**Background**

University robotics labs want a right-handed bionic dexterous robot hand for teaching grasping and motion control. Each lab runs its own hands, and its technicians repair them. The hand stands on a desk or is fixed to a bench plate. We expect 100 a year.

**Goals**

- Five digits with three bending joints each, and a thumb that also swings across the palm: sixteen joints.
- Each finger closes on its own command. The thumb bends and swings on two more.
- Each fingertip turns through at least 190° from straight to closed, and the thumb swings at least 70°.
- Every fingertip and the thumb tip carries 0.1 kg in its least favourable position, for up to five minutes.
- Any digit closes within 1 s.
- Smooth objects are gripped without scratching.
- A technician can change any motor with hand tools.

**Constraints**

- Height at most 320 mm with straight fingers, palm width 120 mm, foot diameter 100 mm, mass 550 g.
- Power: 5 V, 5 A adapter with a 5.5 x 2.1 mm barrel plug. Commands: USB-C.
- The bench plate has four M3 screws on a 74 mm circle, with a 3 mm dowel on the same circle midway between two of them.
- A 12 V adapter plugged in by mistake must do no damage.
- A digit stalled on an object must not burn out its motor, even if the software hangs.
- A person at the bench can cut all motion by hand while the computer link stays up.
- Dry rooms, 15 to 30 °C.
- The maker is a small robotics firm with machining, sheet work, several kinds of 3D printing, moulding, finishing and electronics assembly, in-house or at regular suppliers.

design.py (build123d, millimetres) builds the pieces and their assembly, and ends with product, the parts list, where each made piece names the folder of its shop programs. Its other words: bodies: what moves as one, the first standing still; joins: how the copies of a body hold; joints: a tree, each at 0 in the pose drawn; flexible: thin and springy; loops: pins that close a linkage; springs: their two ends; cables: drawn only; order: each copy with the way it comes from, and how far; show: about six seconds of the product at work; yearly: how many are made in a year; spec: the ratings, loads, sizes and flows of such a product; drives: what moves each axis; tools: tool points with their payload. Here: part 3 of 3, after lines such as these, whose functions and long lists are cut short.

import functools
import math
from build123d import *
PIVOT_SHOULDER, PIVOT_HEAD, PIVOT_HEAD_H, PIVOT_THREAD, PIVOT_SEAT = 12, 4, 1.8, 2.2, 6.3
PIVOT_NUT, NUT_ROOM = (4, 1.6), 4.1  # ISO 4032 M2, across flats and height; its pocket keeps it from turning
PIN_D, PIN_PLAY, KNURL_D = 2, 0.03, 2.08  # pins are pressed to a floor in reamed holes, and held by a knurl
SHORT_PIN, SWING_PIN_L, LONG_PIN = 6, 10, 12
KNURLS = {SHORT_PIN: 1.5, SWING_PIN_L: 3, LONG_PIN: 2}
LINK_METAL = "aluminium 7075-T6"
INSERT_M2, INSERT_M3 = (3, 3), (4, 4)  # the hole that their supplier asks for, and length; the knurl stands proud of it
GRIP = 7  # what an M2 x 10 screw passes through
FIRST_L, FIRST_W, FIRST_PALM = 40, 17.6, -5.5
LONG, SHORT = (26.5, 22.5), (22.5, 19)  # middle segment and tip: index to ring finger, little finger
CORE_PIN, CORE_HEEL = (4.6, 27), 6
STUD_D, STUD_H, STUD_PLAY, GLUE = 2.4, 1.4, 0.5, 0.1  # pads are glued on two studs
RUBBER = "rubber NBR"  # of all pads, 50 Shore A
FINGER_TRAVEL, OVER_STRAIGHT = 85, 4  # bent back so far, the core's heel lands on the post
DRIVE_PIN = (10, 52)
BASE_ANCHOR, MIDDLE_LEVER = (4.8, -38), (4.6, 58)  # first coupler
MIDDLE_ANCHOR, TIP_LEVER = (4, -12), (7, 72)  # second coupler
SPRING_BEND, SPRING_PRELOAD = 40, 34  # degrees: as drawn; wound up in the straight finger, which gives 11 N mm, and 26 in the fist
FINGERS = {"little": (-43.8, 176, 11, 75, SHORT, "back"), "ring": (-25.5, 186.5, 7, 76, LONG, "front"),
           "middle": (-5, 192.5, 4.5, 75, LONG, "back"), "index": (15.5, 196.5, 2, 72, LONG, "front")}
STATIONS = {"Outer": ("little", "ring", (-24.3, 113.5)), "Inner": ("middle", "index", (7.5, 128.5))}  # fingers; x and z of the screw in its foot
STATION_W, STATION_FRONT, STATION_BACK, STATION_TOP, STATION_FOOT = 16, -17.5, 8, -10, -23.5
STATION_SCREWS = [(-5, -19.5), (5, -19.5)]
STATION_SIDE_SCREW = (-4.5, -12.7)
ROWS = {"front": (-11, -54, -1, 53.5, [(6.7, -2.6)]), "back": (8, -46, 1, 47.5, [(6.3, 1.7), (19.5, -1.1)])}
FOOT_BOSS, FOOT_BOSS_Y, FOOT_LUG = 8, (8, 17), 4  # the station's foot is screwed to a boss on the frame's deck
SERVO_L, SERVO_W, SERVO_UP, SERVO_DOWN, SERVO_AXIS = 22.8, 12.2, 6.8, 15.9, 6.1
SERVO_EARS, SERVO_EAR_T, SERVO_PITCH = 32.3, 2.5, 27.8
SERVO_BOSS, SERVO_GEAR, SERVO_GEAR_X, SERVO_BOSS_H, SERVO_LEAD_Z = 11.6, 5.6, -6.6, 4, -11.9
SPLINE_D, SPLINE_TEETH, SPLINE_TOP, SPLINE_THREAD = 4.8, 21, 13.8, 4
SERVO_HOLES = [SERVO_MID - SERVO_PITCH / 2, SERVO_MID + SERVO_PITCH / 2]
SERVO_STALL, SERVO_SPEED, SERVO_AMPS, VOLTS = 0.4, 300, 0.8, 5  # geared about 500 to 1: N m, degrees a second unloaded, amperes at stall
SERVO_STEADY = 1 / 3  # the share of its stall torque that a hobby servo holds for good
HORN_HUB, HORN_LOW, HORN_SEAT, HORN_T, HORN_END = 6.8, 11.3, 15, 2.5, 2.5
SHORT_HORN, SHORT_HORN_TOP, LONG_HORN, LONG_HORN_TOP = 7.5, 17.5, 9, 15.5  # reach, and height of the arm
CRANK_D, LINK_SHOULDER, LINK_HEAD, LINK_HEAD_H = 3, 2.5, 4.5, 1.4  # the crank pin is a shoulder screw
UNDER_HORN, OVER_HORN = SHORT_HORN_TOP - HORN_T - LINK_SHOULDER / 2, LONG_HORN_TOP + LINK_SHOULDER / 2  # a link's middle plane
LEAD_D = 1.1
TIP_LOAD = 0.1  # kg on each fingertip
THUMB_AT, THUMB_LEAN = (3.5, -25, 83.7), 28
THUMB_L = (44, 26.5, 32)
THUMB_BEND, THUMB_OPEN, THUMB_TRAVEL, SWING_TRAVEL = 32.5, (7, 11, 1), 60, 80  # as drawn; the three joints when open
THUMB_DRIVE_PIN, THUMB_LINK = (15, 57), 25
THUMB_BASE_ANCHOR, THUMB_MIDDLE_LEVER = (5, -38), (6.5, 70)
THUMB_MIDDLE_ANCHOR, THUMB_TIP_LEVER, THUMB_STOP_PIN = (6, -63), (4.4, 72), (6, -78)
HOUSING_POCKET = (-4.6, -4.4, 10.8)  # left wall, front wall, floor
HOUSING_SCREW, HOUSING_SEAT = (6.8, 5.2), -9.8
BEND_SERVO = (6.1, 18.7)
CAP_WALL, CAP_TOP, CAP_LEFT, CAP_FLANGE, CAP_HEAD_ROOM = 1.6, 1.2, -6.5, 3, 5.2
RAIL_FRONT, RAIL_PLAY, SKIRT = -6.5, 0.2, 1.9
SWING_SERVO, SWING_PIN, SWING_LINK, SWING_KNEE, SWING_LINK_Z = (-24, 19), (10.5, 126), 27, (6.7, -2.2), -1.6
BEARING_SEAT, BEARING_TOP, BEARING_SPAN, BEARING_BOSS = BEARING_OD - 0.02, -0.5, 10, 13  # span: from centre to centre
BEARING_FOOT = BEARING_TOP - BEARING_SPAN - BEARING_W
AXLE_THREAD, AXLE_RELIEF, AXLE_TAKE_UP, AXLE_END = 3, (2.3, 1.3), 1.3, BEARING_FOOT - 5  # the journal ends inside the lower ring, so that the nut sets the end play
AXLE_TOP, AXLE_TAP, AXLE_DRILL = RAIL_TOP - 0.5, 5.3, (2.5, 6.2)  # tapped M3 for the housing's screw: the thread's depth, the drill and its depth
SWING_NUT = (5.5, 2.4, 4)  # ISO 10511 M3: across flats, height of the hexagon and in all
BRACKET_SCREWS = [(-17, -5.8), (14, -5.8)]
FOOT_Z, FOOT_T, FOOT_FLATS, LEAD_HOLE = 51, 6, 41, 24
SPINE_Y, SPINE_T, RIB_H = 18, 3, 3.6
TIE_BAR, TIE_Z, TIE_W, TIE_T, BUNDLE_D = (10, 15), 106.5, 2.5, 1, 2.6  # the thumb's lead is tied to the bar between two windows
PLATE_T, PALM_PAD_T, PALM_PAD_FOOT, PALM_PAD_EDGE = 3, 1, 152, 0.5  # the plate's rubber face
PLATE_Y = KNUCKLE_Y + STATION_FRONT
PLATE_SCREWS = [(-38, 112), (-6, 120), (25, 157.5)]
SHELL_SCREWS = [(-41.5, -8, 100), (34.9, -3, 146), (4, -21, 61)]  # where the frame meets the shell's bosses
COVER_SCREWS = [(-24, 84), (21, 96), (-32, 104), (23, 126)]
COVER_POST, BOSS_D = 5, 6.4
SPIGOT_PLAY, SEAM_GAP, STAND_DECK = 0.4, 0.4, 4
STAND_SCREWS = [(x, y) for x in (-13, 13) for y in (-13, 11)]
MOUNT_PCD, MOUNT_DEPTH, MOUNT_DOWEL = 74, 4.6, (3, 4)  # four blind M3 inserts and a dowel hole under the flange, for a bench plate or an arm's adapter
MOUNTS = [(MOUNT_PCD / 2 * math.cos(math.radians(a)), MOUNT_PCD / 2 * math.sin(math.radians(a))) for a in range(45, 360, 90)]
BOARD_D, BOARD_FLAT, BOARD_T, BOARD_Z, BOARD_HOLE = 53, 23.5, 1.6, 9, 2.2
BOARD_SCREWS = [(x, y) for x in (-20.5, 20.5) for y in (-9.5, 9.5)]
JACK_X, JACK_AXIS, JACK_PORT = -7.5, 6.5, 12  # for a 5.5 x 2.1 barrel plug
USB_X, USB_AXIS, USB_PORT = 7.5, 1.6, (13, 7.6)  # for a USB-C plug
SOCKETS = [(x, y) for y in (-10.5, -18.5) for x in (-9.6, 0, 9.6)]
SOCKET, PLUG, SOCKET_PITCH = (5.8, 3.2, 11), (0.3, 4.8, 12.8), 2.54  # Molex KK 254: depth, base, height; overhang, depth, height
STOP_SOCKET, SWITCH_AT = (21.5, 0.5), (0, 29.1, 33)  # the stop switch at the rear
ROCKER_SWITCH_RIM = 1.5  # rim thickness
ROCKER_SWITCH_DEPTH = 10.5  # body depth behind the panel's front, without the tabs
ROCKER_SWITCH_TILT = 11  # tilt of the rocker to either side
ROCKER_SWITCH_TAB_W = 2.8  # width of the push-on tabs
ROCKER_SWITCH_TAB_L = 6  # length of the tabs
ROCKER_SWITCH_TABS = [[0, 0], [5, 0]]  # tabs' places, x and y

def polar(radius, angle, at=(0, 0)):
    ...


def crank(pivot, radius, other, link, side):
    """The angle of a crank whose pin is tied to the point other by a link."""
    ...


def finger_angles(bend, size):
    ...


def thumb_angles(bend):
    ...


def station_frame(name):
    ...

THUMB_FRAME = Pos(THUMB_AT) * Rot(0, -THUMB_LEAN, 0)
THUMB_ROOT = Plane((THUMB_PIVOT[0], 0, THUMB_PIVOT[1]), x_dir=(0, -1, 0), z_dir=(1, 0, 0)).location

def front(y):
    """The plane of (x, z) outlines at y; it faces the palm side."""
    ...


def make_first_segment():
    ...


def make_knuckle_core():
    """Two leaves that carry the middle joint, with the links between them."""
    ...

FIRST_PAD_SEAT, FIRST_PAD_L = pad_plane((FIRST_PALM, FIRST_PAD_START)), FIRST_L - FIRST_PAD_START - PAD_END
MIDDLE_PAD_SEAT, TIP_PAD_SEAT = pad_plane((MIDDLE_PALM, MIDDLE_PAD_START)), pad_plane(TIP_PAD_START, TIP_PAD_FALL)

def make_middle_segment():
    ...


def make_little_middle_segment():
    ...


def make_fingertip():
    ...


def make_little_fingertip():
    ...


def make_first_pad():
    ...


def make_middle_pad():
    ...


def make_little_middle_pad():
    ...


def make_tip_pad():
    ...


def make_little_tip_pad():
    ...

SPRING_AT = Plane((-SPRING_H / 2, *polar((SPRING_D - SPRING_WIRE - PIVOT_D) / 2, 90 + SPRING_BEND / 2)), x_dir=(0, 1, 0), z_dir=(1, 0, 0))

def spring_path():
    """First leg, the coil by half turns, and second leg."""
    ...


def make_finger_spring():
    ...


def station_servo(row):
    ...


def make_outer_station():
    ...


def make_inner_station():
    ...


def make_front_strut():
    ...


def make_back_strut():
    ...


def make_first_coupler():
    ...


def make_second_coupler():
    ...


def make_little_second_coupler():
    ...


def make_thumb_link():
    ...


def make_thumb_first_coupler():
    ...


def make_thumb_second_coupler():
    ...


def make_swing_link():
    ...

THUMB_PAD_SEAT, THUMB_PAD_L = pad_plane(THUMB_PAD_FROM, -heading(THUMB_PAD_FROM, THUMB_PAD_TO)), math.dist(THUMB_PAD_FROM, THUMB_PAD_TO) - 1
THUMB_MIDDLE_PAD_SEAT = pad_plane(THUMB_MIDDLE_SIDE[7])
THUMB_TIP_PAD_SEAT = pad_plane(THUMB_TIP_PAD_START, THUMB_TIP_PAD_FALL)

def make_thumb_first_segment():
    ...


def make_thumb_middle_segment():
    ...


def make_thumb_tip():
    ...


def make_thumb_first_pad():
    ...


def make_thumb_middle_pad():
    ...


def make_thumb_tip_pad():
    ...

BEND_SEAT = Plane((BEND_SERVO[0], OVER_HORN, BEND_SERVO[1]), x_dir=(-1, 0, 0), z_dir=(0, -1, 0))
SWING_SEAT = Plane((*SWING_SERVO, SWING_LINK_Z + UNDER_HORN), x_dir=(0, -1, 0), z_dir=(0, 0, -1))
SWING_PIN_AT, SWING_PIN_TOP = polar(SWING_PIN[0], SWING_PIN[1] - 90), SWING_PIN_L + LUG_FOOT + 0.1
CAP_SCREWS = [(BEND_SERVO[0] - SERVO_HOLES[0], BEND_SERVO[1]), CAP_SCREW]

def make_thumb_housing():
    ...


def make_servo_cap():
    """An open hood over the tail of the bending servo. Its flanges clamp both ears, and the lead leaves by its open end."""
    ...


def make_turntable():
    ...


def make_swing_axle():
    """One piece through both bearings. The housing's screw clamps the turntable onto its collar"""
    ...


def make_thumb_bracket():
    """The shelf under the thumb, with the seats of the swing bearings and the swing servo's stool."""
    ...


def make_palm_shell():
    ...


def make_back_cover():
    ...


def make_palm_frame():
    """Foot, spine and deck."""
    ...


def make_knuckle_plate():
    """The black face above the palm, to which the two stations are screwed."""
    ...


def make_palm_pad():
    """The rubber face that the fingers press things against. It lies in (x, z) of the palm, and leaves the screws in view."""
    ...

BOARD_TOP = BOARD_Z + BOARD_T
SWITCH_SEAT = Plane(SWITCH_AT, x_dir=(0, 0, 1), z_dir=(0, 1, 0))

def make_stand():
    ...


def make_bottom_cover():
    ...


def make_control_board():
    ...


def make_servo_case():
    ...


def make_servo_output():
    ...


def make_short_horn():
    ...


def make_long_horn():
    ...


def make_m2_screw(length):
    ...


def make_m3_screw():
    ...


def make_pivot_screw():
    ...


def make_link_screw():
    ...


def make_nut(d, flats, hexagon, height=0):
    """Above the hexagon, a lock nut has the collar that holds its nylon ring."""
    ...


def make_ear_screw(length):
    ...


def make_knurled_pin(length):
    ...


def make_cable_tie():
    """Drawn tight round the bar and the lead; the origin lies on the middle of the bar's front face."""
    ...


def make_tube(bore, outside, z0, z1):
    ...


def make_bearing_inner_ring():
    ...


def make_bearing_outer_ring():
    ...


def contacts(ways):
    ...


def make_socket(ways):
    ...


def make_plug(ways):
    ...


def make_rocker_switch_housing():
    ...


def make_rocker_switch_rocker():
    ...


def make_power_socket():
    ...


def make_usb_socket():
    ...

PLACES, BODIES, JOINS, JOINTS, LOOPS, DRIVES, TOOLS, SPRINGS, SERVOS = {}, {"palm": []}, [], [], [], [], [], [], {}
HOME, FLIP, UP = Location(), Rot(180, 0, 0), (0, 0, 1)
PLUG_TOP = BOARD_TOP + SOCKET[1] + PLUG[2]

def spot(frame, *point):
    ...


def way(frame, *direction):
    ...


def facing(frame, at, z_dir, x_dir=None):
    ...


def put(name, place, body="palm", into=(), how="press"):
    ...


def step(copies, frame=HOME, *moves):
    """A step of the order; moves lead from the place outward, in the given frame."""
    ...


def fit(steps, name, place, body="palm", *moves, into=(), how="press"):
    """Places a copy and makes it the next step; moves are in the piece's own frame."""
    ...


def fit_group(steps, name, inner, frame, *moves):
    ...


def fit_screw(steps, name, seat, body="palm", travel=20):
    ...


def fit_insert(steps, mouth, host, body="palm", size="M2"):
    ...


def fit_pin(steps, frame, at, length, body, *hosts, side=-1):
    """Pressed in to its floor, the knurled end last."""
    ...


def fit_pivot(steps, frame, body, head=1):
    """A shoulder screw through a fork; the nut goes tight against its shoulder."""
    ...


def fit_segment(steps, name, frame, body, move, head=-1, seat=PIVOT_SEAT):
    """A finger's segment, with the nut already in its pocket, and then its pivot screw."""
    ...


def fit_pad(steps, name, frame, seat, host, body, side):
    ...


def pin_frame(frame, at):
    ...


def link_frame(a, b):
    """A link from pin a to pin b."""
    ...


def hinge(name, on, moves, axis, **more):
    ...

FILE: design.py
def tie(body, on, first, to, second):
    """A link that hinges on one body and closes a loop on another."""
    hinge(body, on, body, first)
    LOOPS.append({"between": [body, to], "at": spot(second, 0, 0, 0), "axis": way(second, *UP)})


def drive(joint, on, seat, horn_at, horn_angles):
    """A servo and its hinge, rated by the least ratio of its linkage. horn_angles: where the horn stands at each degree of the joint's range."""
    pair = [put("Servo case", seat, on), put("Servo output", horn_at, f"{joint} horn")]
    hinge(f"{joint} servo", on, f"{joint} horn", seat)
    ratios = [abs((b - a + 180) % 360 - 180) for a, b in zip(horn_angles, horn_angles[1:])]
    peak, loaded_speed = SERVO_STALL * min(ratios), SERVO_SPEED * (1 - SERVO_STEADY) * len(ratios) / sum(ratios)
    DRIVES.append({"joint": joint, "by": pair, "rated": round(peak * SERVO_STEADY, 3), "peak": round(peak, 3), "speed": round(loaded_speed), "brake": False})
    SERVOS[joint] = seat
    return pair


def horn_group(joint, link_name, horn_at, pin):
    """A short horn with its link, which lies under the arm on a shoulder screw."""
    steps, crank_pin, body = [], horn_at * Pos(SHORT_HORN, 0, UNDER_HORN), f"{joint} horn"
    fit(steps, "Short horn", horn_at, body)
    place = link_frame(facing(HOME, crank_pin.position, way(pin, *UP)), pin)
    steps.append(step([put(link_name, place, f"{joint} link")], horn_at, (0, 0, -8)))
    fit_screw(steps, "Link screw", crank_pin * Pos(0, 0, -LINK_SHOULDER / 2) * FLIP, body)
    return steps, crank_pin, place


def fit_servo(steps, joint, seat, horn_at, horn_angles):
    """The servo is run to its middle, and goes into the horn while that is held on its zero mark."""
    steps.append(step(drive(joint, "palm", seat, horn_at, horn_angles), seat, (0, 0, -25)))
    fit_screw(steps, "M2 x 4 screw, nylon patch", horn_at * Pos(0, 0, HORN_SEAT), f"{joint} horn")
    for x in SERVO_HOLES:
        fit_screw(steps, "Ear screw", seat * Pos(x, 0, 0) * FLIP, travel=30)


def finger(name, post):
    """Built on its station, from the servo outward."""
    bend, size, row = FINGERS[name][3:]
    angles, little, base, steps = finger_angles(bend, size), "Little " if size == SHORT else "", station_frame(name), []
    first = base * Rot(bend, 0, 0)
    middle = first * Pos(0, 0, FIRST_L) * Rot(angles[1], 0, 0)
    tip = middle * Pos(0, 0, size[0]) * Rot(angles[2], 0, 0)
    one, two, three, joint = f"{name} first", f"{name} middle", f"{name} tip", f"{name} base"
    named = lambda piece: (little + piece).capitalize()
    anchors = pin_frame(base, polar(*BASE_ANCHOR)), pin_frame(first, polar(*MIDDLE_ANCHOR, (0, FIRST_L)))
    levers = pin_frame(middle, polar(*MIDDLE_LEVER)), pin_frame(tip, polar(*TIP_LEVER))
    y, z, side, strut = ROWS[row][:4]
    seat, drive_pin = base * station_servo(row).location, pin_frame(first, polar(*DRIVE_PIN))
    horn_angles = [crank((y, z), SHORT_HORN, polar(DRIVE_PIN[0], DRIVE_PIN[1] + at), strut, side) for at in range(FINGER_TRAVEL + 1)]
    horn_at = facing(base, station_servo(row).origin, (-side, 0, 0), (0, *polar(1, horn_angles[bend])))
    hinge(joint, "palm", one, pin_frame(base, (0, 0)), range=[-bend, FINGER_TRAVEL - bend])
    hinge(f"{name} middle joint", one, two, pin_frame(middle, (0, 0)))
    hinge(f"{name} end joint", two, three, pin_frame(tip, (0, 0)))

    inner, crank_pin, strut_at = horn_group(joint, f"{row.capitalize()} strut", horn_at, drive_pin)
    fit_group(steps, f"{name} strut", inner, strut_at, (0, -2, 0), (-70, 0, 0))
    fit_servo(steps, joint, seat, horn_at, horn_angles)
    fit(steps, "First coupler", link_frame(anchors[0], levers[0]), f"{name} first coupler", (20, 0, 0))
    fit_pin(steps, base, polar(*BASE_ANCHOR), SHORT_PIN, "palm", post, side=-side)
    core = fit(steps, "Knuckle core", first, one, (0, 0, 45))
    fit(steps, named("second coupler"), link_frame(anchors[1], levers[1]), f"{name} second coupler", (20, 0, 0))
    fit_pin(steps, first, polar(*MIDDLE_ANCHOR, (0, FIRST_L)), SHORT_PIN, one, core)
    hosts = [fit_segment(steps, "First segment", first, one, (0, 30, 0), -side, PIVOT_SHOULDER / 2)]
    for at in (polar(*DRIVE_PIN), CORE_PIN):
        fit_pin(steps, first, at, LONG_PIN, one, hosts[0], core)
    hosts.append(fit_segment(steps, named("middle segment"), middle, two, (0, 0, 35)))
    fit_pin(steps, middle, polar(*MIDDLE_LEVER), LONG_PIN, two, hosts[1])
    coil, wire = middle * Pos(0, 0, size[0]) * Rot((angles[2] - SPRING_BEND) / 2, 0, 0) * SPRING_AT.location, spring_path()
    spring = fit(steps, "Finger spring", coil, two, (0, 20, 0))
    hosts.append(fit_segment(steps, named("fingertip"), tip, three, (0, 0, 35)))
    fit_pin(steps, tip, polar(*TIP_LEVER), LONG_PIN, three, hosts[2])
    for piece, frame, pad_seat, host, body in zip(("First pad", named("middle pad"), named("tip pad")), (first, middle, tip), (FIRST_PAD_SEAT, MIDDLE_PAD_SEAT, TIP_PAD_SEAT), hosts, (one, two, three)):
        fit_pad(steps, piece, frame, pad_seat, host, body, -side)

    SPRINGS.append({"copy": spring, "from": [two, spot(coil, *wire[0] @ 0)], "to": [three, spot(coil, *wire[-1] @ 1)]})
    tie(f"{name} first coupler", "palm", anchors[0], two, levers[0])
    tie(f"{name} second coupler", one, anchors[1], three, levers[1])
    tie(f"{joint} link", f"{joint} horn", crank_pin, one, drive_pin)
    TOOLS.append({"on": hosts[2], "at": spot(tip, 0, -5, 0.7 * size[1]), "payload_kg": TIP_LOAD})
    return steps


def fit_station(steps, name, *moves):
    """A station with its two fingers is lowered into the palm, pushed forward onto its keys, and screwed to the plate and the deck."""
    left, right, (x, z) = STATIONS[name]
    inner, back = [], (0, 1, 0)
    post = fit(inner, f"{name} station", HOME)
    if left == "little":
        fit_insert(inner, facing(station_frame(left), (-STATION_W / 2, *STATION_SIDE_SCREW), (-1, 0, 0)), post)
    fit_group(steps, f"{name.lower()} fingers", inner + finger(right, post) + finger(left, post), station_frame(right), *moves)
    for frame in map(station_frame, (left, right)):
        for u, w in STATION_SCREWS:
            fit_screw(steps, "M2 x 10 screw, nylon patch", facing(frame, (u, STATION_FRONT + GRIP, w), back), travel=35)
    fit_screw(steps, "M3 x 8 screw, nylon patch", facing(HOME, (x, FOOT_BOSS_Y[1] + FOOT_LUG, z), back))

def thumb_swing():
    """The bracket with its bearings, the turntable and the servo that swings it."""
    steps, frame, joint = [], THUMB_FRAME, "thumb swing"
    seat, pin = frame * SWING_SEAT.location, frame * Pos(*SWING_PIN_AT, SWING_LINK_Z)
    horn_angles = [crank(SWING_SERVO, SHORT_HORN, polar(SWING_PIN[0], SWING_PIN[1] - 90 - at), SWING_LINK, -1) for at in range(SWING_TRAVEL + 1)]
    horn_at = facing(frame, SWING_SEAT.origin, (0, 0, -1), (*polar(1, horn_angles[0]), 0))
    hinge(joint, "palm", "thumb base", frame * FLIP, range=[0, SWING_TRAVEL])
    bracket = fit(steps, "Thumb bracket", frame)
    for u, w in BRACKET_SCREWS:
        fit_insert(steps, facing(frame, (u, SPINE_Y - THUMB_AT[1], w), (0, 1, 0)), bracket, size="M3")
    for place in (frame * Pos(0, 0, BEARING_TOP), frame * Pos(0, 0, BEARING_FOOT) * FLIP):
        steps.append(step([put("Bearing outer ring", place, into=[bracket]), put("Bearing inner ring", place, "thumb base")], place, (0, 0, 12)))
    inner, crank_pin, _ = horn_group(joint, "Swing link", horn_at, pin)
    fit_group(steps, "swing link", inner, frame, (-40, 0, 0))
    fit_servo(steps, joint, seat, horn_at, horn_angles)
    inner = []
    table = fit(inner, "Turntable", frame, "thumb base")
    fit_insert(inner, facing(frame, (HOUSING_SCREW[0], RAIL_FRONT, HOUSING_SCREW[1]), (0, -1, 0)), table, "thumb base")
    fit(inner, "Swing pin", frame * Pos(*SWING_PIN_AT, SWING_PIN_TOP) * FLIP, "thumb base", (0, 0, 14), into=[table])
    fit(inner, "Swing axle", frame, "thumb base", (0, 0, -15), into=[table])
    fit_group(steps, "turntable", inner, frame, (0, 0, 25))
    fit(steps, "Swing nut", frame * Pos(0, 0, BEARING_FOOT) * FLIP, "thumb base", (0, 0, 10))  # run up until the play is gone
    tie(f"{joint} link", f"{joint} horn", crank_pin, "thumb base", pin)
    return steps


def bend_horn_angle(bend):
    u, _, w = (THUMB_ROOT * Pos(0, *polar(THUMB_DRIVE_PIN[0], THUMB_DRIVE_PIN[1] + bend))).position
    return crank(BEND_SERVO, LONG_HORN, (u, w), THUMB_LINK, 1)


def thumb():
    steps, angles, base, joint = [], thumb_angles(THUMB_BEND), THUMB_FRAME * THUMB_ROOT, "thumb bend"
    first = base * Rot(angles[0], 0, 0)
    middle = first * Pos(0, 0, THUMB_L[0]) * Rot(angles[1], 0, 0)
    tip = middle * Pos(0, 0, THUMB_L[1]) * Rot(angles[2], 0, 0)
    root, one, two, three = "thumb base", "thumb first", "thumb middle", "thumb tip"
    anchors = pin_frame(base, polar(*THUMB_BASE_ANCHOR)), pin_frame(first, polar(*THUMB_MIDDLE_ANCHOR, (0, THUMB_L[0])))
    levers = pin_frame(middle, polar(*THUMB_MIDDLE_LEVER)), pin_frame(tip, polar(*THUMB_TIP_LEVER))
    seat, drive_pin = THUMB_FRAME * BEND_SEAT.location, pin_frame(first, polar(*THUMB_DRIVE_PIN))
    du, dw = polar(1, bend_horn_angle(THUMB_BEND))
    horn_at = facing(THUMB_FRAME, BEND_SEAT.origin, (0, -1, 0), (du, 0, dw))
    crank_pin = horn_at * Pos(LONG_HORN, 0, OVER_HORN)
    hinge(joint, root, one, pin_frame(base, (0, 0)), range=[THUMB_OPEN[0] - THUMB_BEND, THUMB_OPEN[0] + THUMB_TRAVEL - THUMB_BEND])
    hinge("thumb middle joint", one, two, pin_frame(middle, (0, 0)))
    hinge("thumb end joint", two, three, pin_frame(tip, (0, 0)))

    housing = fit(steps, "Thumb housing", THUMB_FRAME, root)
    fit(steps, "Thumb first coupler", link_frame(anchors[0], levers[0]), "thumb first coupler", (20, 0, 0))
    fit_pin(steps, base, polar(*THUMB_BASE_ANCHOR), SHORT_PIN, root, housing)
    hosts = [fit(steps, "Thumb first segment", first, one, (0, 2, 60))]
    fit_pivot(steps, first, one)
    hosts.append(fit(steps, "Thumb middle segment", middle, two, (0, 0, 30)))
    fit_pivot(steps, first * Pos(0, 0, THUMB_L[0]), one)
    fit_pin(steps, middle, polar(*THUMB_MIDDLE_LEVER), SHORT_PIN, two, hosts[1])
    inner, second = [], link_frame(anchors[1], levers[1])
    hosts.append(fit(inner, "Thumb tip", tip, three))
    fit(inner, "Thumb second coupler", second, "thumb second coupler", (-20, 0, 0))
    fit_pin(inner, tip, polar(*THUMB_TIP_LEVER), SHORT_PIN, three, hosts[2])
    fit_group(steps, "thumb tip", inner, second, (45, 0, 0))
    fit_pivot(steps, middle * Pos(0, 0, THUMB_L[1]), two)
    fit_pin(steps, first, polar(*THUMB_MIDDLE_ANCHOR, (0, THUMB_L[0])), LONG_PIN, one, hosts[0], side=1)
    fit_pin(steps, middle, polar(*THUMB_STOP_PIN, (0, THUMB_L[1])), LONG_PIN, two, hosts[1], side=1)
    inner = [step(drive(joint, root, seat, horn_at, [bend_horn_angle(THUMB_OPEN[0] + at) for at in range(THUMB_TRAVEL + 1)]))]
    fit(inner, "Long horn", horn_at, f"{joint} horn", (0, 0, 10))
    fit_screw(inner, "M2 x 4 screw, nylon patch", horn_at * Pos(0, 0, HORN_SEAT), f"{joint} horn")
    fit(inner, "Thumb link", link_frame(crank_pin, drive_pin), f"{joint} link", (0, 0, 8))
    fit_screw(inner, "Link screw", crank_pin * Pos(0, 0, LINK_SHOULDER / 2), f"{joint} horn")
    fit_group(steps, "thumb servo", inner, THUMB_FRAME, (0, 0, 16), (-20, 0, 20))
    fit_pin(steps, first, polar(*THUMB_DRIVE_PIN), LONG_PIN, one, hosts[0])
    fit(steps, "Servo cap", THUMB_FRAME, root, (0, SERVO_EAR_T + 0.2, 0), (0, 0, 20))
    for u, w in CAP_SCREWS:
        fit_screw(steps, "Cap screw", facing(THUMB_FRAME, (u, OVER_HORN + CAP_FLANGE, w), (0, 1, 0)), root, 30)
    for piece, frame, pad_seat, host, body in zip(("first", "middle", "tip"), (first, middle, tip), (THUMB_PAD_SEAT, THUMB_MIDDLE_PAD_SEAT, THUMB_TIP_PAD_SEAT), hosts, (one, two, three)):
        fit(steps, f"Thumb {piece} pad", frame * pad_seat.offset(GLUE).location, body, (0, 0, 12), into=[host], how="glue")

    tie("thumb first coupler", root, anchors[0], two, levers[0])
    tie("thumb second coupler", one, anchors[1], three, levers[1])
    tie(f"{joint} link", f"{joint} horn", crank_pin, one, drive_pin)
    TOOLS.append({"on": hosts[2], "at": spot(tip, 0, -4, 0.7 * THUMB_L[2]), "payload_kg": TIP_LOAD})
    return steps


def hand():
    steps, inner, back = [], [], (0, 1, 0)
    frame = fit(steps, "Palm frame", HOME)
    for x, y in STAND_SCREWS:
        fit_insert(steps, Pos(x, y, FOOT_Z) * FLIP, frame, size="M3")
    for x, z in COVER_SCREWS:
        fit_insert(steps, facing(HOME, (x, SPINE_Y + SPINE_T, z), back), frame)
    for *_, (x, z) in STATIONS.values():
        fit_insert(steps, facing(HOME, (x, FOOT_BOSS_Y[1], z), back), frame, size="M3")
    fit_group(steps, "thumb swing", thumb_swing(), HOME, (0, -70, 0))
    for u, w in BRACKET_SCREWS:
        fit_screw(steps, "M3 x 8 screw, nylon patch", facing(THUMB_FRAME, (u, SPINE_Y + SPINE_T - THUMB_AT[1], w), back))
    plate = fit(inner, "Knuckle plate", HOME)
    mouths = [facing(station_frame(name), (x, STATION_FRONT, z), back) for name in FINGERS for x, z in STATION_SCREWS]
    for mouth in mouths + [facing(HOME, (x, PLATE_Y, z), back) for x, z in PLATE_SCREWS]:
        fit_insert(inner, mouth, plate)
    fit(inner, "Palm pad", front(PLATE_Y - PLATE_T - GLUE).location, "palm", (0, 0, 10), into=[plate], how="glue")
    fit_group(steps, "knuckle plate", inner, HOME, (0, -30, 0))
    for x, z in PLATE_SCREWS:
        fit_screw(steps, "M2 x 10 screw, nylon patch", facing(HOME, (x, PLATE_Y + GRIP, z), back), travel=40)
    inner = []
    shell = fit(inner, "Palm shell", HOME)
    for at in SHELL_SCREWS:
        fit_insert(inner, facing(HOME, at, back), shell)
    fit_group(steps, "palm shell", inner, HOME, (0, -80, 0))
    for x, y, z in SHELL_SCREWS:
        fit_screw(steps, "M2 x 10 screw, nylon patch", facing(HOME, (x, y + GRIP, z), back), travel=50)
    fit_group(steps, "thumb", thumb(), THUMB_FRAME, (0, -70, 0))
    fit_screw(steps, "M2 x 6 screw, nylon patch", facing(THUMB_FRAME, (HOUSING_SCREW[0], HOUSING_SEAT, HOUSING_SCREW[1]), (0, -1, 0)), "thumb base")
    fit_screw(steps, "M3 x 8 screw, nylon patch", THUMB_FRAME * Pos(0, 0, HOUSING_POCKET[2]), "thumb base", 30)
    fit_station(steps, "Outer", (0, 1.5, 0), (0, 0, 4), (6, 0, 0), (0, 0, 90))
    fit_station(steps, "Inner", (0, 1.5, 0), (0, 0, 90))
    fit_screw(steps, "M2 x 6 screw, nylon patch", facing(station_frame("little"), (-STATION_W / 2 - 2, *STATION_SIDE_SCREW), (-1, 0, 0)))
    strap = put("Cable tie", Pos(sum(TIE_BAR) / 2, SPINE_Y, TIE_Z), into=[frame], how="tie")
    steps.append({"put": [strap], "in_place": "tied"})
    fit(steps, "Back cover", HOME, "palm", (0, 40, 0))
    for x, z in COVER_SCREWS:
        fit_screw(steps, "M2 x 8 screw, nylon patch", facing(HOME, (x, SPINE_Y + SPINE_T + COVER_POST, z), back))
    inner = []
    stand = fit(inner, "Stand", HOME)
    for x, y in BOARD_SCREWS:
        fit_insert(inner, Pos(x, y, BOARD_TOP) * FLIP, stand)
    for x, y in MOUNTS:
        fit_insert(inner, Pos(x, y, 0) * FLIP, stand, size="M3")
    fit_group(steps, "stand", inner, HOME, (0, 0, -20))
    for x, y in STAND_SCREWS:
        fit_screw(steps, "M3 x 8 screw, nylon patch", Pos(x, y, FOOT_Z - STAND_DECK) * FLIP, travel=60)
    panel = SWITCH_SEAT.location
    switch = [put("Stop switch housing", panel, into=[stand], how="snap"), put("Stop switch rocker", panel, "stop rocker")]
    steps.append(step(switch, panel, (0, 0, 25)))
    hinge("stop switch", "palm", "stop rocker", facing(panel, (0, 0, ROCKER_SWITCH_RIM / 2), (0, 1, 0)), range=[0, 2 * ROCKER_SWITCH_TILT], holds_by=switch)
    inner = []
    board = fit(inner, "Control board", Pos(0, 0, BOARD_Z))
    for name, x in (("Power socket", JACK_X), ("USB socket", USB_X)):
        fit(inner, name, Pos(x, BOARD_FLAT, BOARD_TOP), "palm", (0, 0, 15), into=[board], how="solder")
    for name, place in [*(("Servo", Pos(x, y, BOARD_TOP)) for x, y in SOCKETS), ("Stop", Pos(*STOP_SOCKET, BOARD_TOP) * Rot(0, 0, 90))]:
        socket = fit(inner, f"{name} socket", place, "palm", (0, 0, 15), into=[board], how="solder")
        fit(inner, f"{name} plug", place * Pos(0, 0, SOCKET[1]), "palm", (0, 0, 15), into=[socket])
    fit_group(steps, "board", inner, HOME, (0, 0, -40))
    fit(steps, "Bottom cover", HOME, "palm", (0, 0, -20))
    for x, y in BOARD_SCREWS:
        fit_screw(steps, "M2 x 10 screw, nylon patch", Pos(x, y, BOARD_TOP - GRIP) * FLIP)
    return steps


def lead(joint, plug, route, moving=0):
    """The three cores of a servo's lead, from its case to the plug crimped on its end. The first points, as many as moving says, swing with the thumb."""
    seat, (x, y), top = SERVOS[joint], SOCKETS[plug], PLUG_TOP
    lane = 1.6 * route[-1][0] + 1
    slack = [(lane, 8.5, 35), (lane, 4, 25), ((lane + x) / 2, 0.8 * y + 2, 32 - 0.4 * y)]  # lets the board come out 35 mm to be unplugged
    points = [Vector(p) for p in (spot(seat, SERVO_AXIS, 0, SERVO_LEAD_Z), *route, *slack, (x, y, top))]
    ways = [Vector(way(seat, 1, 0, 0)), *(((b - a).normalized() + (c - b).normalized()).normalized() for a, b, c in zip(points, points[1:], points[2:])), Vector(0, 0, -1)]
    cores, side = [[], [], []], Vector(way(seat, 0, 1, 0))
    for k, (point, along) in enumerate(zip(points, ways)):
        side = (side - along * side.dot(along)).normalized()
        for n, core in enumerate(cores, -1):
            if k == len(points) - 1:
                aside = Vector(n * math.copysign(SOCKET_PITCH, side.X), 0, 0)
            else:
                aside = side * n * LEAD_D if k == 0 else (side * n / 2 + along.cross(side) * (0.58 - 0.87 * abs(n))) * LEAD_D
            core.append(["thumb base" if k < moving else "palm", spot(HOME, *(point + aside)), way(HOME, *along)])
    return [{"d": LEAD_D, "finish": "black plastic", "through": core} for core in cores]


def stop_lead():
    """Two cores from the stop switch's tabs to its plug, with a loop for the board to come out."""
    cores = []
    for k, (tab, pin) in enumerate(zip(ROCKER_SWITCH_TABS, contacts(2))):
        start, (x, y) = spot(SWITCH_SEAT.location, tab[0], ROCKER_SWITCH_TAB_W / 2, -ROCKER_SWITCH_DEPTH - 0.6 * ROCKER_SWITCH_TAB_L), STOP_SOCKET
        through = [(start, (1, 0, 0)), ((9, 15 + 1.5 * k, 27 + 2 * k), (0.5, 0, -1)), ((15.5, 13 + 1.5 * k, 20), (0.2, -1, 0)), ((15.5, 6 + 1.5 * k, 30), (0, -0.3, 1)),
                   ((18, y + 2 + pin, 40), (1, -0.3, 0)), ((x, y + pin, PLUG_TOP), (0, 0, -1))]
        cores.append({"d": LEAD_D, "finish": "black plastic", "through": [["palm", list(at), way(HOME, *Vector(along).normalized())] for at, along in through]})
    return cores


def down_the_spine(x, start):
    """Between the ribs, through the window above the foot and down into the stand."""
    y = SPINE_Y + SPINE_T + RIB_H / 2 + 0.4
    return [(x, y, start), (x, y, start - 8), (x, y, 76), (x, y, 68), (x, SPINE_Y + 1, 62.5), (x - 0.5, 10.5, 61), (x - 2.5, 3.5, 55), (x - 3, 2, 46.5)]


def through_the_tie():
    return [(sum(TIE_BAR) / 2, SPINE_Y - BUNDLE_D / 2 - 0.1, TIE_Z + rise) for rise in (4, 0, -3)]


def by_thumb(*points):
    return [spot(THUMB_FRAME, *p) for p in points]


ORDER = hand()
CABLES = [
    *lead("thumb swing", 0, [*by_thumb((-28, 7.2, 22), (-35.8, 12, 17.5), (-37, 21, 7), (-34, 26, -7)), (-13, 1, 60.5), (-7.5, -1, 54), (-7.5, 1, 45.5)]),
    *lead("ring base", 3, [(-40, -0.5, 117), (-32, 2.5, 113.5), (-21, 4, 113.5), (-12, 13.5, 117.5), (-4, 21, 120.5), *down_the_spine(-1, 114)]),
    *lead("little base", 1, [(-6.3, 18, 125.3), (-1, 22, 123.5), *down_the_spine(1.5, 116)]),
    *lead("index base", 4, [(-6.5, 1, 129.5), (-2.5, 10, 127.5), (0.5, 20, 127), (3, 23.2, 122.5), *down_the_spine(4, 116)]),
    *lead("middle base", 2, [(24, 18.8, 138), (19, 23.1, 134), (14.5, 23.3, 124), *down_the_spine(9, 116)]),
    *lead("thumb bend", 5, [*by_thumb((-6.5, 28.6, BEND_SERVO[1]), (-14, 36.5, 20)), (7, 15.5, 116.5), *through_the_tie(), (7.5, 17.5, 96.5), *down_the_spine(6.5, 91)], 3),
    *stop_lead(),
]

if __name__ == "__main__":
    palm_shell = make_palm_shell()
    back_cover = make_back_cover()
    palm_frame = make_palm_frame()
    knuckle_plate = make_knuckle_plate()
    palm_pad = make_palm_pad()
    stand = make_stand()
    bottom_cover = make_bottom_cover()
    control_board = make_control_board()
    outer_station = make_outer_station()
    inner_station = make_inner_station()
    first_segment = make_first_segment()
    knuckle_core = make_knuckle_core()
    middle_segment = make_middle_segment()
    little_middle_segment = make_little_middle_segment()
    fingertip = make_fingertip()
    little_fingertip = make_little_fingertip()
    first_pad = make_first_pad()
    middle_pad = make_middle_pad()
    little_middle_pad = make_little_middle_pad()
    tip_pad = make_tip_pad()
    little_tip_pad = make_little_tip_pad()
    finger_spring = make_finger_spring()
    front_strut = make_front_strut()
    back_strut = make_back_strut()
    first_coupler = make_first_coupler()
    second_coupler = make_second_coupler()
    little_second_coupler = make_little_second_coupler()
    thumb_bracket = make_thumb_bracket()
    turntable = make_turntable()
    thumb_housing = make_thumb_housing()
    servo_cap = make_servo_cap()
    thumb_first_segment = make_thumb_first_segment()
    thumb_middle_segment = make_thumb_middle_segment()
    thumb_tip = make_thumb_tip()
    thumb_first_pad = make_thumb_first_pad()
    thumb_middle_pad = make_thumb_middle_pad()
    thumb_tip_pad = make_thumb_tip_pad()
    swing_link = make_swing_link()
    thumb_link = make_thumb_link()
    thumb_first_coupler = make_thumb_first_coupler()
    thumb_second_coupler = make_thumb_second_coupler()
    servo_case = make_servo_case()
    servo_output = make_servo_output()
    short_horn = make_short_horn()
    long_horn = make_long_horn()
    pivot_screw = make_pivot_screw()
    link_screw = make_link_screw()
    swing_axle = make_swing_axle()
    servo_socket = make_socket(3)
    servo_plug = make_plug(3)
    stop_socket = make_socket(2)
    stop_plug = make_plug(2)
    switch_housing = make_rocker_switch_housing()
    switch_rocker = make_rocker_switch_rocker()
    power_socket = make_power_socket()
    usb_socket = make_usb_socket()
    screw_m2x4 = make_m2_screw(4)
    screw_m2x6 = make_m2_screw(6)
    screw_m2x8 = make_m2_screw(8)
    screw_m2x10 = make_m2_screw(10)
    screw_m3x8 = make_m3_screw()
    ear_screw = make_ear_screw(7)
    cap_screw = make_ear_screw(10)
    short_pin = make_knurled_pin(SHORT_PIN)
    swing_pin = make_knurled_pin(SWING_PIN_L)
    long_pin = make_knurled_pin(LONG_PIN)
    insert_m2 = make_tube(2, INSERT_M2[0], -INSERT_M2[1], 0)
    insert_m3 = make_tube(3, INSERT_M3[0], -INSERT_M3[1], 0)
    pivot_nut = make_nut(2, *PIVOT_NUT)
    swing_nut = make_nut(AXLE_THREAD, *SWING_NUT)
    cable_tie = make_cable_tie()
    outer_ring = make_bearing_outer_ring()
    inner_ring = make_bearing_inner_ring()
    assembly = Compound(children=[
        *[at * palm_shell for at in PLACES["Palm shell"]],  # Palm shell
        *[at * back_cover for at in PLACES["Back cover"]],  # Back cover
        *[at * palm_frame for at in PLACES["Palm frame"]],  # Palm frame
        *[at * knuckle_plate for at in PLACES["Knuckle plate"]],  # Knuckle plate
        *[at * palm_pad for at in PLACES["Palm pad"]],  # Palm pad
        *[at * stand for at in PLACES["Stand"]],  # Stand
        *[at * bottom_cover for at in PLACES["Bottom cover"]],  # Bottom cover
        *[at * control_board for at in PLACES["Control board"]],  # Control board
        *[at * outer_station for at in PLACES["Outer station"]],  # Outer station
        *[at * inner_station for at in PLACES["Inner station"]],  # Inner station
        *[at * first_segment for at in PLACES["First segment"]],  # First segment
        *[at * knuckle_core for at in PLACES["Knuckle core"]],  # Knuckle core
        *[at * middle_segment for at in PLACES["Middle segment"]],  # Middle segment
        *[at * little_middle_segment for at in PLACES["Little middle segment"]],  # Little middle segment
        *[at * fingertip for at in PLACES["Fingertip"]],  # Fingertip
        *[at * little_fingertip for at in PLACES["Little fingertip"]],  # Little fingertip
        *[at * first_pad for at in PLACES["First pad"]],  # First pad
        *[at * middle_pad for at in PLACES["Middle pad"]],  # Middle pad
        *[at * little_middle_pad for at in PLACES["Little middle pad"]],  # Little middle pad
        *[at * tip_pad for at in PLACES["Tip pad"]],  # Tip pad
        *[at * little_tip_pad for at in PLACES["Little tip pad"]],  # Little tip pad
        *[at * finger_spring for at in PLACES["Finger spring"]],  # Finger spring
        *[at * front_strut for at in PLACES["Front strut"]],  # Front strut
        *[at * back_strut for at in PLACES["Back strut"]],  # Back strut
        *[at * first_coupler for at in PLACES["First coupler"]],  # First coupler
        *[at * second_coupler for at in PLACES["Second coupler"]],  # Second coupler
        *[at * little_second_coupler for at in PLACES["Little second coupler"]],  # Little second coupler
        *[at * thumb_bracket for at in PLACES["Thumb bracket"]],  # Thumb bracket
        *[at * turntable for at in PLACES["Turntable"]],  # Turntable
        *[at * thumb_housing for at in PLACES["Thumb housing"]],  # Thumb housing
        *[at * servo_cap for at in PLACES["Servo cap"]],  # Servo cap
        *[at * thumb_first_segment for at in PLACES["Thumb first segment"]],  # Thumb first segment
        *[at * thumb_middle_segment for at in PLACES["Thumb middle segment"]],  # Thumb middle segment
        *[at * thumb_tip for at in PLACES["Thumb tip"]],  # Thumb tip
        *[at * thumb_first_pad for at in PLACES["Thumb first pad"]],  # Thumb first pad
        *[at * thumb_middle_pad for at in PLACES["Thumb middle pad"]],  # Thumb middle pad
        *[at * thumb_tip_pad for at in PLACES["Thumb tip pad"]],  # Thumb tip pad
        *[at * swing_link for at in PLACES["Swing link"]],  # Swing link
        *[at * thumb_link for at in PLACES["Thumb link"]],  # Thumb link
        *[at * thumb_first_coupler for at in PLACES["Thumb first coupler"]],  # Thumb first coupler
        *[at * thumb_second_coupler for at in PLACES["Thumb second coupler"]],  # Thumb second coupler
        *[at * servo_case for at in PLACES["Servo case"]],  # Servo case
        *[at * servo_output for at in PLACES["Servo output"]],  # Servo output
        *[at * short_horn for at in PLACES["Short horn"]],  # Short horn
        *[at * long_horn for at in PLACES["Long horn"]],  # Long horn
        *[at * pivot_screw for at in PLACES["Pivot screw"]],  # Pivot screw
        *[at * link_screw for at in PLACES["Link screw"]],  # Link screw
        *[at * swing_axle for at in PLACES["Swing axle"]],  # Swing axle
        *[at * servo_socket for at in PLACES["Servo socket"]],  # Servo socket
        *[at * servo_plug for at in PLACES["Servo plug"]],  # Servo plug
        *[at * stop_socket for at in PLACES["Stop socket"]],  # Stop socket
        *[at * stop_plug for at in PLACES["Stop plug"]],  # Stop plug
        *[at * switch_housing for at in PLACES["Stop switch housing"]],  # Stop switch housing
        *[at * switch_rocker for at in PLACES["Stop switch rocker"]],  # Stop switch rocker
        *[at * power_socket for at in PLACES["Power socket"]],  # Power socket
        *[at * usb_socket for at in PLACES["USB socket"]],  # USB socket
        *[at * screw_m2x4 for at in PLACES["M2 x 4 screw, nylon patch"]],  # M2 x 4 screw, nylon patch
        *[at * screw_m2x6 for at in PLACES["M2 x 6 screw, nylon patch"]],  # M2 x 6 screw, nylon patch
        *[at * screw_m2x8 for at in PLACES["M2 x 8 screw, nylon patch"]],  # M2 x 8 screw, nylon patch
        *[at * screw_m2x10 for at in PLACES["M2 x 10 screw, nylon patch"]],  # M2 x 10 screw, nylon patch
        *[at * screw_m3x8 for at in PLACES["M3 x 8 screw, nylon patch"]],  # M3 x 8 screw, nylon patch
        *[at * ear_screw for at in PLACES["Ear screw"]],  # Ear screw
        *[at * cap_screw for at in PLACES["Cap screw"]],  # Cap screw
        *[at * short_pin for at in PLACES["Short pin"]],  # Short pin
        *[at * swing_pin for at in PLACES["Swing pin"]],  # Swing pin
        *[at * long_pin for at in PLACES["Long pin"]],  # Long pin
        *[at * insert_m2 for at in PLACES["M2 insert"]],  # M2 insert
        *[at * insert_m3 for at in PLACES["M3 insert"]],  # M3 insert
        *[at * pivot_nut for at in PLACES["Pivot nut"]],  # Pivot nut
        *[at * swing_nut for at in PLACES["Swing nut"]],  # Swing nut
        *[at * cable_tie for at in PLACES["Cable tie"]],  # Cable tie
        *[at * outer_ring for at in PLACES["Bearing outer ring"]],  # Bearing outer ring
        *[at * inner_ring for at in PLACES["Bearing inner ring"]],  # Bearing inner ring
    ])


def made(material, finish, *names):
    return {name: {"folder": name.lower().replace(" ", "_"), "material": material, "finish": finish} for name in names}


def thread(d, start, end, male=True, x=0):
    return {"male": male, "d": d, "pitch": {2: 0.4, 3: 0.5}[d], "from": [x, 0, start], "to": [x, 0, end]}


def pose(swing=0, thumb=THUMB_OPEN[0], **bends):
    """The six drives' values, from angles that count from the open hand."""
    return {"thumb swing": swing, "thumb bend": thumb - THUMB_BEND, **{f"{name} base": bends.get(name, 0) - FINGERS[name][3] for name in FINGERS}}


SERVO = f"hobby servo, micro, 16 g, high torque, metal gears, potentiometer, 4.8 to 6 V, {SERVO_STALL} N m, {SERVO_AMPS} A at stall"
STEEL = {"material": "stainless steel 304", "finish": "stainless steel"}
product = {
    "name": "Bionic dexterous robot hand",
    "yearly": 100,
    "pieces": {
        **made("PETG", "white plastic", "Palm shell", "Back cover", "Stand", "Bottom cover", "First segment", "Middle segment", "Little middle segment", "Fingertip", "Little fingertip",
               "Thumb bracket", "Thumb housing", "Servo cap", "Thumb first segment", "Thumb middle segment", "Thumb tip"),
        **made(RUBBER, "black rubber", "Palm pad", "First pad", "Middle pad", "Little middle pad", "Tip pad", "Little tip pad", "Thumb first pad", "Thumb middle pad", "Thumb tip pad"),
        **made("PA12", "black plastic", "Palm frame", "Knuckle plate", "Outer station", "Inner station", "Knuckle core", "Turntable"),
        **made(LINK_METAL, "black anodised", "Front strut", "Back strut", "First coupler", "Second coupler", "Little second coupler", "Swing link", "Thumb link", "Thumb first coupler", "Thumb second coupler"),
        **made("FR4", "green", "Control board"),
        "Finger spring": {"folder": "finger_spring", "material": "spring steel", "finish": "steel", "flexible": True},
        "Swing axle": {"folder": "swing_axle", "material": "alloy steel 42CrMo4", "finish": "blackened steel",
                       "threads": [thread(AXLE_THREAD, AXLE_END, BEARING_FOOT + AXLE_TAKE_UP - AXLE_RELIEF[1]), thread(AXLE_THREAD, AXLE_TOP, AXLE_TOP - AXLE_TAP, False)]},
        "Servo case": {"bought": SERVO, "material": "PA6-GF30", "finish": "black plastic", "grams": 15.2},
        "Servo output": {"bought": SERVO, "material": "brass", "finish": "brass", "grams": 0.7, "threads": [thread(2, SPLINE_TOP, SPLINE_TOP - SPLINE_THREAD, False)]},
        **{name: {"bought": f"servo horn, 21 teeth, {reach} mm, M2", "material": "aluminium", "finish": "aluminium", "grams": 0.6, "threads": [thread(2, top - HORN_T, top, False, reach)]}
           for name, reach, top in (("Short horn", SHORT_HORN, SHORT_HORN_TOP), ("Long horn", LONG_HORN, LONG_HORN_TOP))},
        "Pivot screw": {"bought": f"shoulder screw 2.5 x {PIVOT_SHOULDER}, M2, nylon patch", **STEEL, "grams": 0.6, "threads": [thread(2, -PIVOT_SHOULDER, -PIVOT_SHOULDER - PIVOT_THREAD)]},
        "Link screw": {"bought": f"shoulder screw {CRANK_D} x {LINK_SHOULDER}, M2, nylon patch", **STEEL, "grams": 0.35, "threads": [thread(2, -LINK_SHOULDER, -LINK_SHOULDER - HORN_T)]},
        "Pivot nut": {"bought": "ISO4032 M2"},
        "Swing nut": {"bought": "ISO10511 M3"},
        **{f"M{d} x {n} screw, nylon patch": {"bought": f"ISO4762 M{d}x{n}"} for d, n in ((2, 4), (2, 6), (2, 8), (2, 10), (3, 8))},
        "Ear screw": {"bought": "TAPPING 2x7"},
        "Cap screw": {"bought": "TAPPING 2x10"},
        **{name: {"bought": f"knurled pin {PIN_D} x {n}, straight knurl {KNURLS[n]} long at one end, hardened", "material": "stainless steel 420", "finish": "stainless steel", "grams": round(0.024 * n, 2)}
           for name, n in (("Short pin", SHORT_PIN), ("Swing pin", SWING_PIN_L), ("Long pin", LONG_PIN))},
        "M2 insert": {"bought": "INSERT M2x3"},
        "M3 insert": {"bought": "INSERT M3x4"},
        "Cable tie": {"bought": "cable tie 2.5 x 100, nylon, 80 N", "material": "PA66", "finish": "black plastic", "grams": 0.1, "flexible": True},
        **{f"Bearing {name} ring": {"bought": "flanged ball bearing F684ZZ, 4 x 9 x 4", "material": "bearing steel 100Cr6", "finish": "steel", "grams": grams}
           for name, grams in (("outer", 0.8), ("inner", 0.3))},
        "Servo socket": {"bought": "Molex KK 254 header, 3 ways, 4 A", "material": "PA66", "finish": "white plastic", "grams": 0.3},
        "Servo plug": {"bought": "Molex KK 254 plug, 3 ways, 4 A", "material": "PA66", "finish": "white plastic", "grams": 0.5},
        "Stop socket": {"bought": "Molex KK 254 header, 2 ways, 4 A", "material": "PA66", "finish": "white plastic", "grams": 0.2},
        "Stop plug": {"bought": "Molex KK 254 plug, 2 ways, 4 A", "material": "PA66", "finish": "white plastic", "grams": 0.3},
        **{f"Stop switch {name}": {"bought": "rectangular rocker switch 15 x 10.5, cut-out 13.5 x 8.5, 1-pole, 3 A", "material": "PA66", "finish": finish, "grams": grams}
           for name, finish, grams in (("housing", "black plastic", 1.4), ("rocker", "red plastic", 0.5))},
        "Power socket": {"bought": "barrel socket 5.5 x 2.1, PJ-102AH, 5 A", "material": "PBT-GF30", "finish": "black plastic", "grams": 1.3},
        "USB socket": {"bought": "USB-C socket, 16 pins", **STEEL, "grams": 0.5},
    },
    "bodies": BODIES,
    "joins": JOINS,
    "joints": JOINTS,  # servos turn 180 degrees, and links and outer joints as far as their loops take them; these list no range
    "loops": LOOPS,
    "springs": SPRINGS,
    "drives": DRIVES,  # the full load and the digit's own weight ask 0.15 N m of a straight finger with its spring, 0.17 of the open thumb's bend and 0.13 of its swing: about a quarter of stall
    "tools": TOOLS,
    # Rails. RAW: 5 V 5 A adapter (not drawn), barrel socket J1, resettable fuse F1, surge diode D1, reverse-polarity switch Q1; it bears a wrong 12 V adapter.
    # +5V, for the servos, 4.8 A at most: from RAW through the switch Q2, with 1000 uF. Q2 is off until the controller enables it, and is cut by the stop switch
    # (two cores to J9), by either current monitor, and by Q4 above 6 V.
    # +3V3: regulator U2 from RAW, 50 mA, for the controller U1, which takes its commands through the USB socket J2, and for the current monitors U4 and U5.
    # Each servo has its own driver and potentiometer, draws 0.8 A at stall, and gets its pulse, ground and +5V through one three-core lead, behind a shunt and
    # a 0.35 A resettable fuse of its own: J3 thumb swing, J4 little, J5 middle, J6 ring, J7 index, J8 thumb bend.
    # The controller stops closing a digit at the set grip current, and eases it back to what holds the load, a third of stall at most.
    # The monitors cut the rail when a channel passes 1.2 A, or 0.35 A on average over 7 s; the channel's fuse opens on a stall that lasts.
    "cables": CABLES,
    "order": ORDER,
    "show": [
        {"move": pose(), "seconds": 1},
        {"move": pose(swing=26, thumb=34, index=54), "seconds": 0.9},
        {"move": pose(swing=40), "seconds": 0.7},
        {"move": pose(swing=54, thumb=48, ring=60, little=60), "seconds": 0.9},
        {"move": pose(swing=SWING_TRAVEL), "seconds": 0.8},
        {"move": pose(), "seconds": 1},
        {"move": pose(thumb=THUMB_BEND, **{name: FINGERS[name][3] for name in FINGERS}), "seconds": 1.1},
    ],
    "spec": {"grams": 501, "volts": VOLTS, "mates": [["Stand-1", f"PCD {MOUNT_PCD}"]]},
}
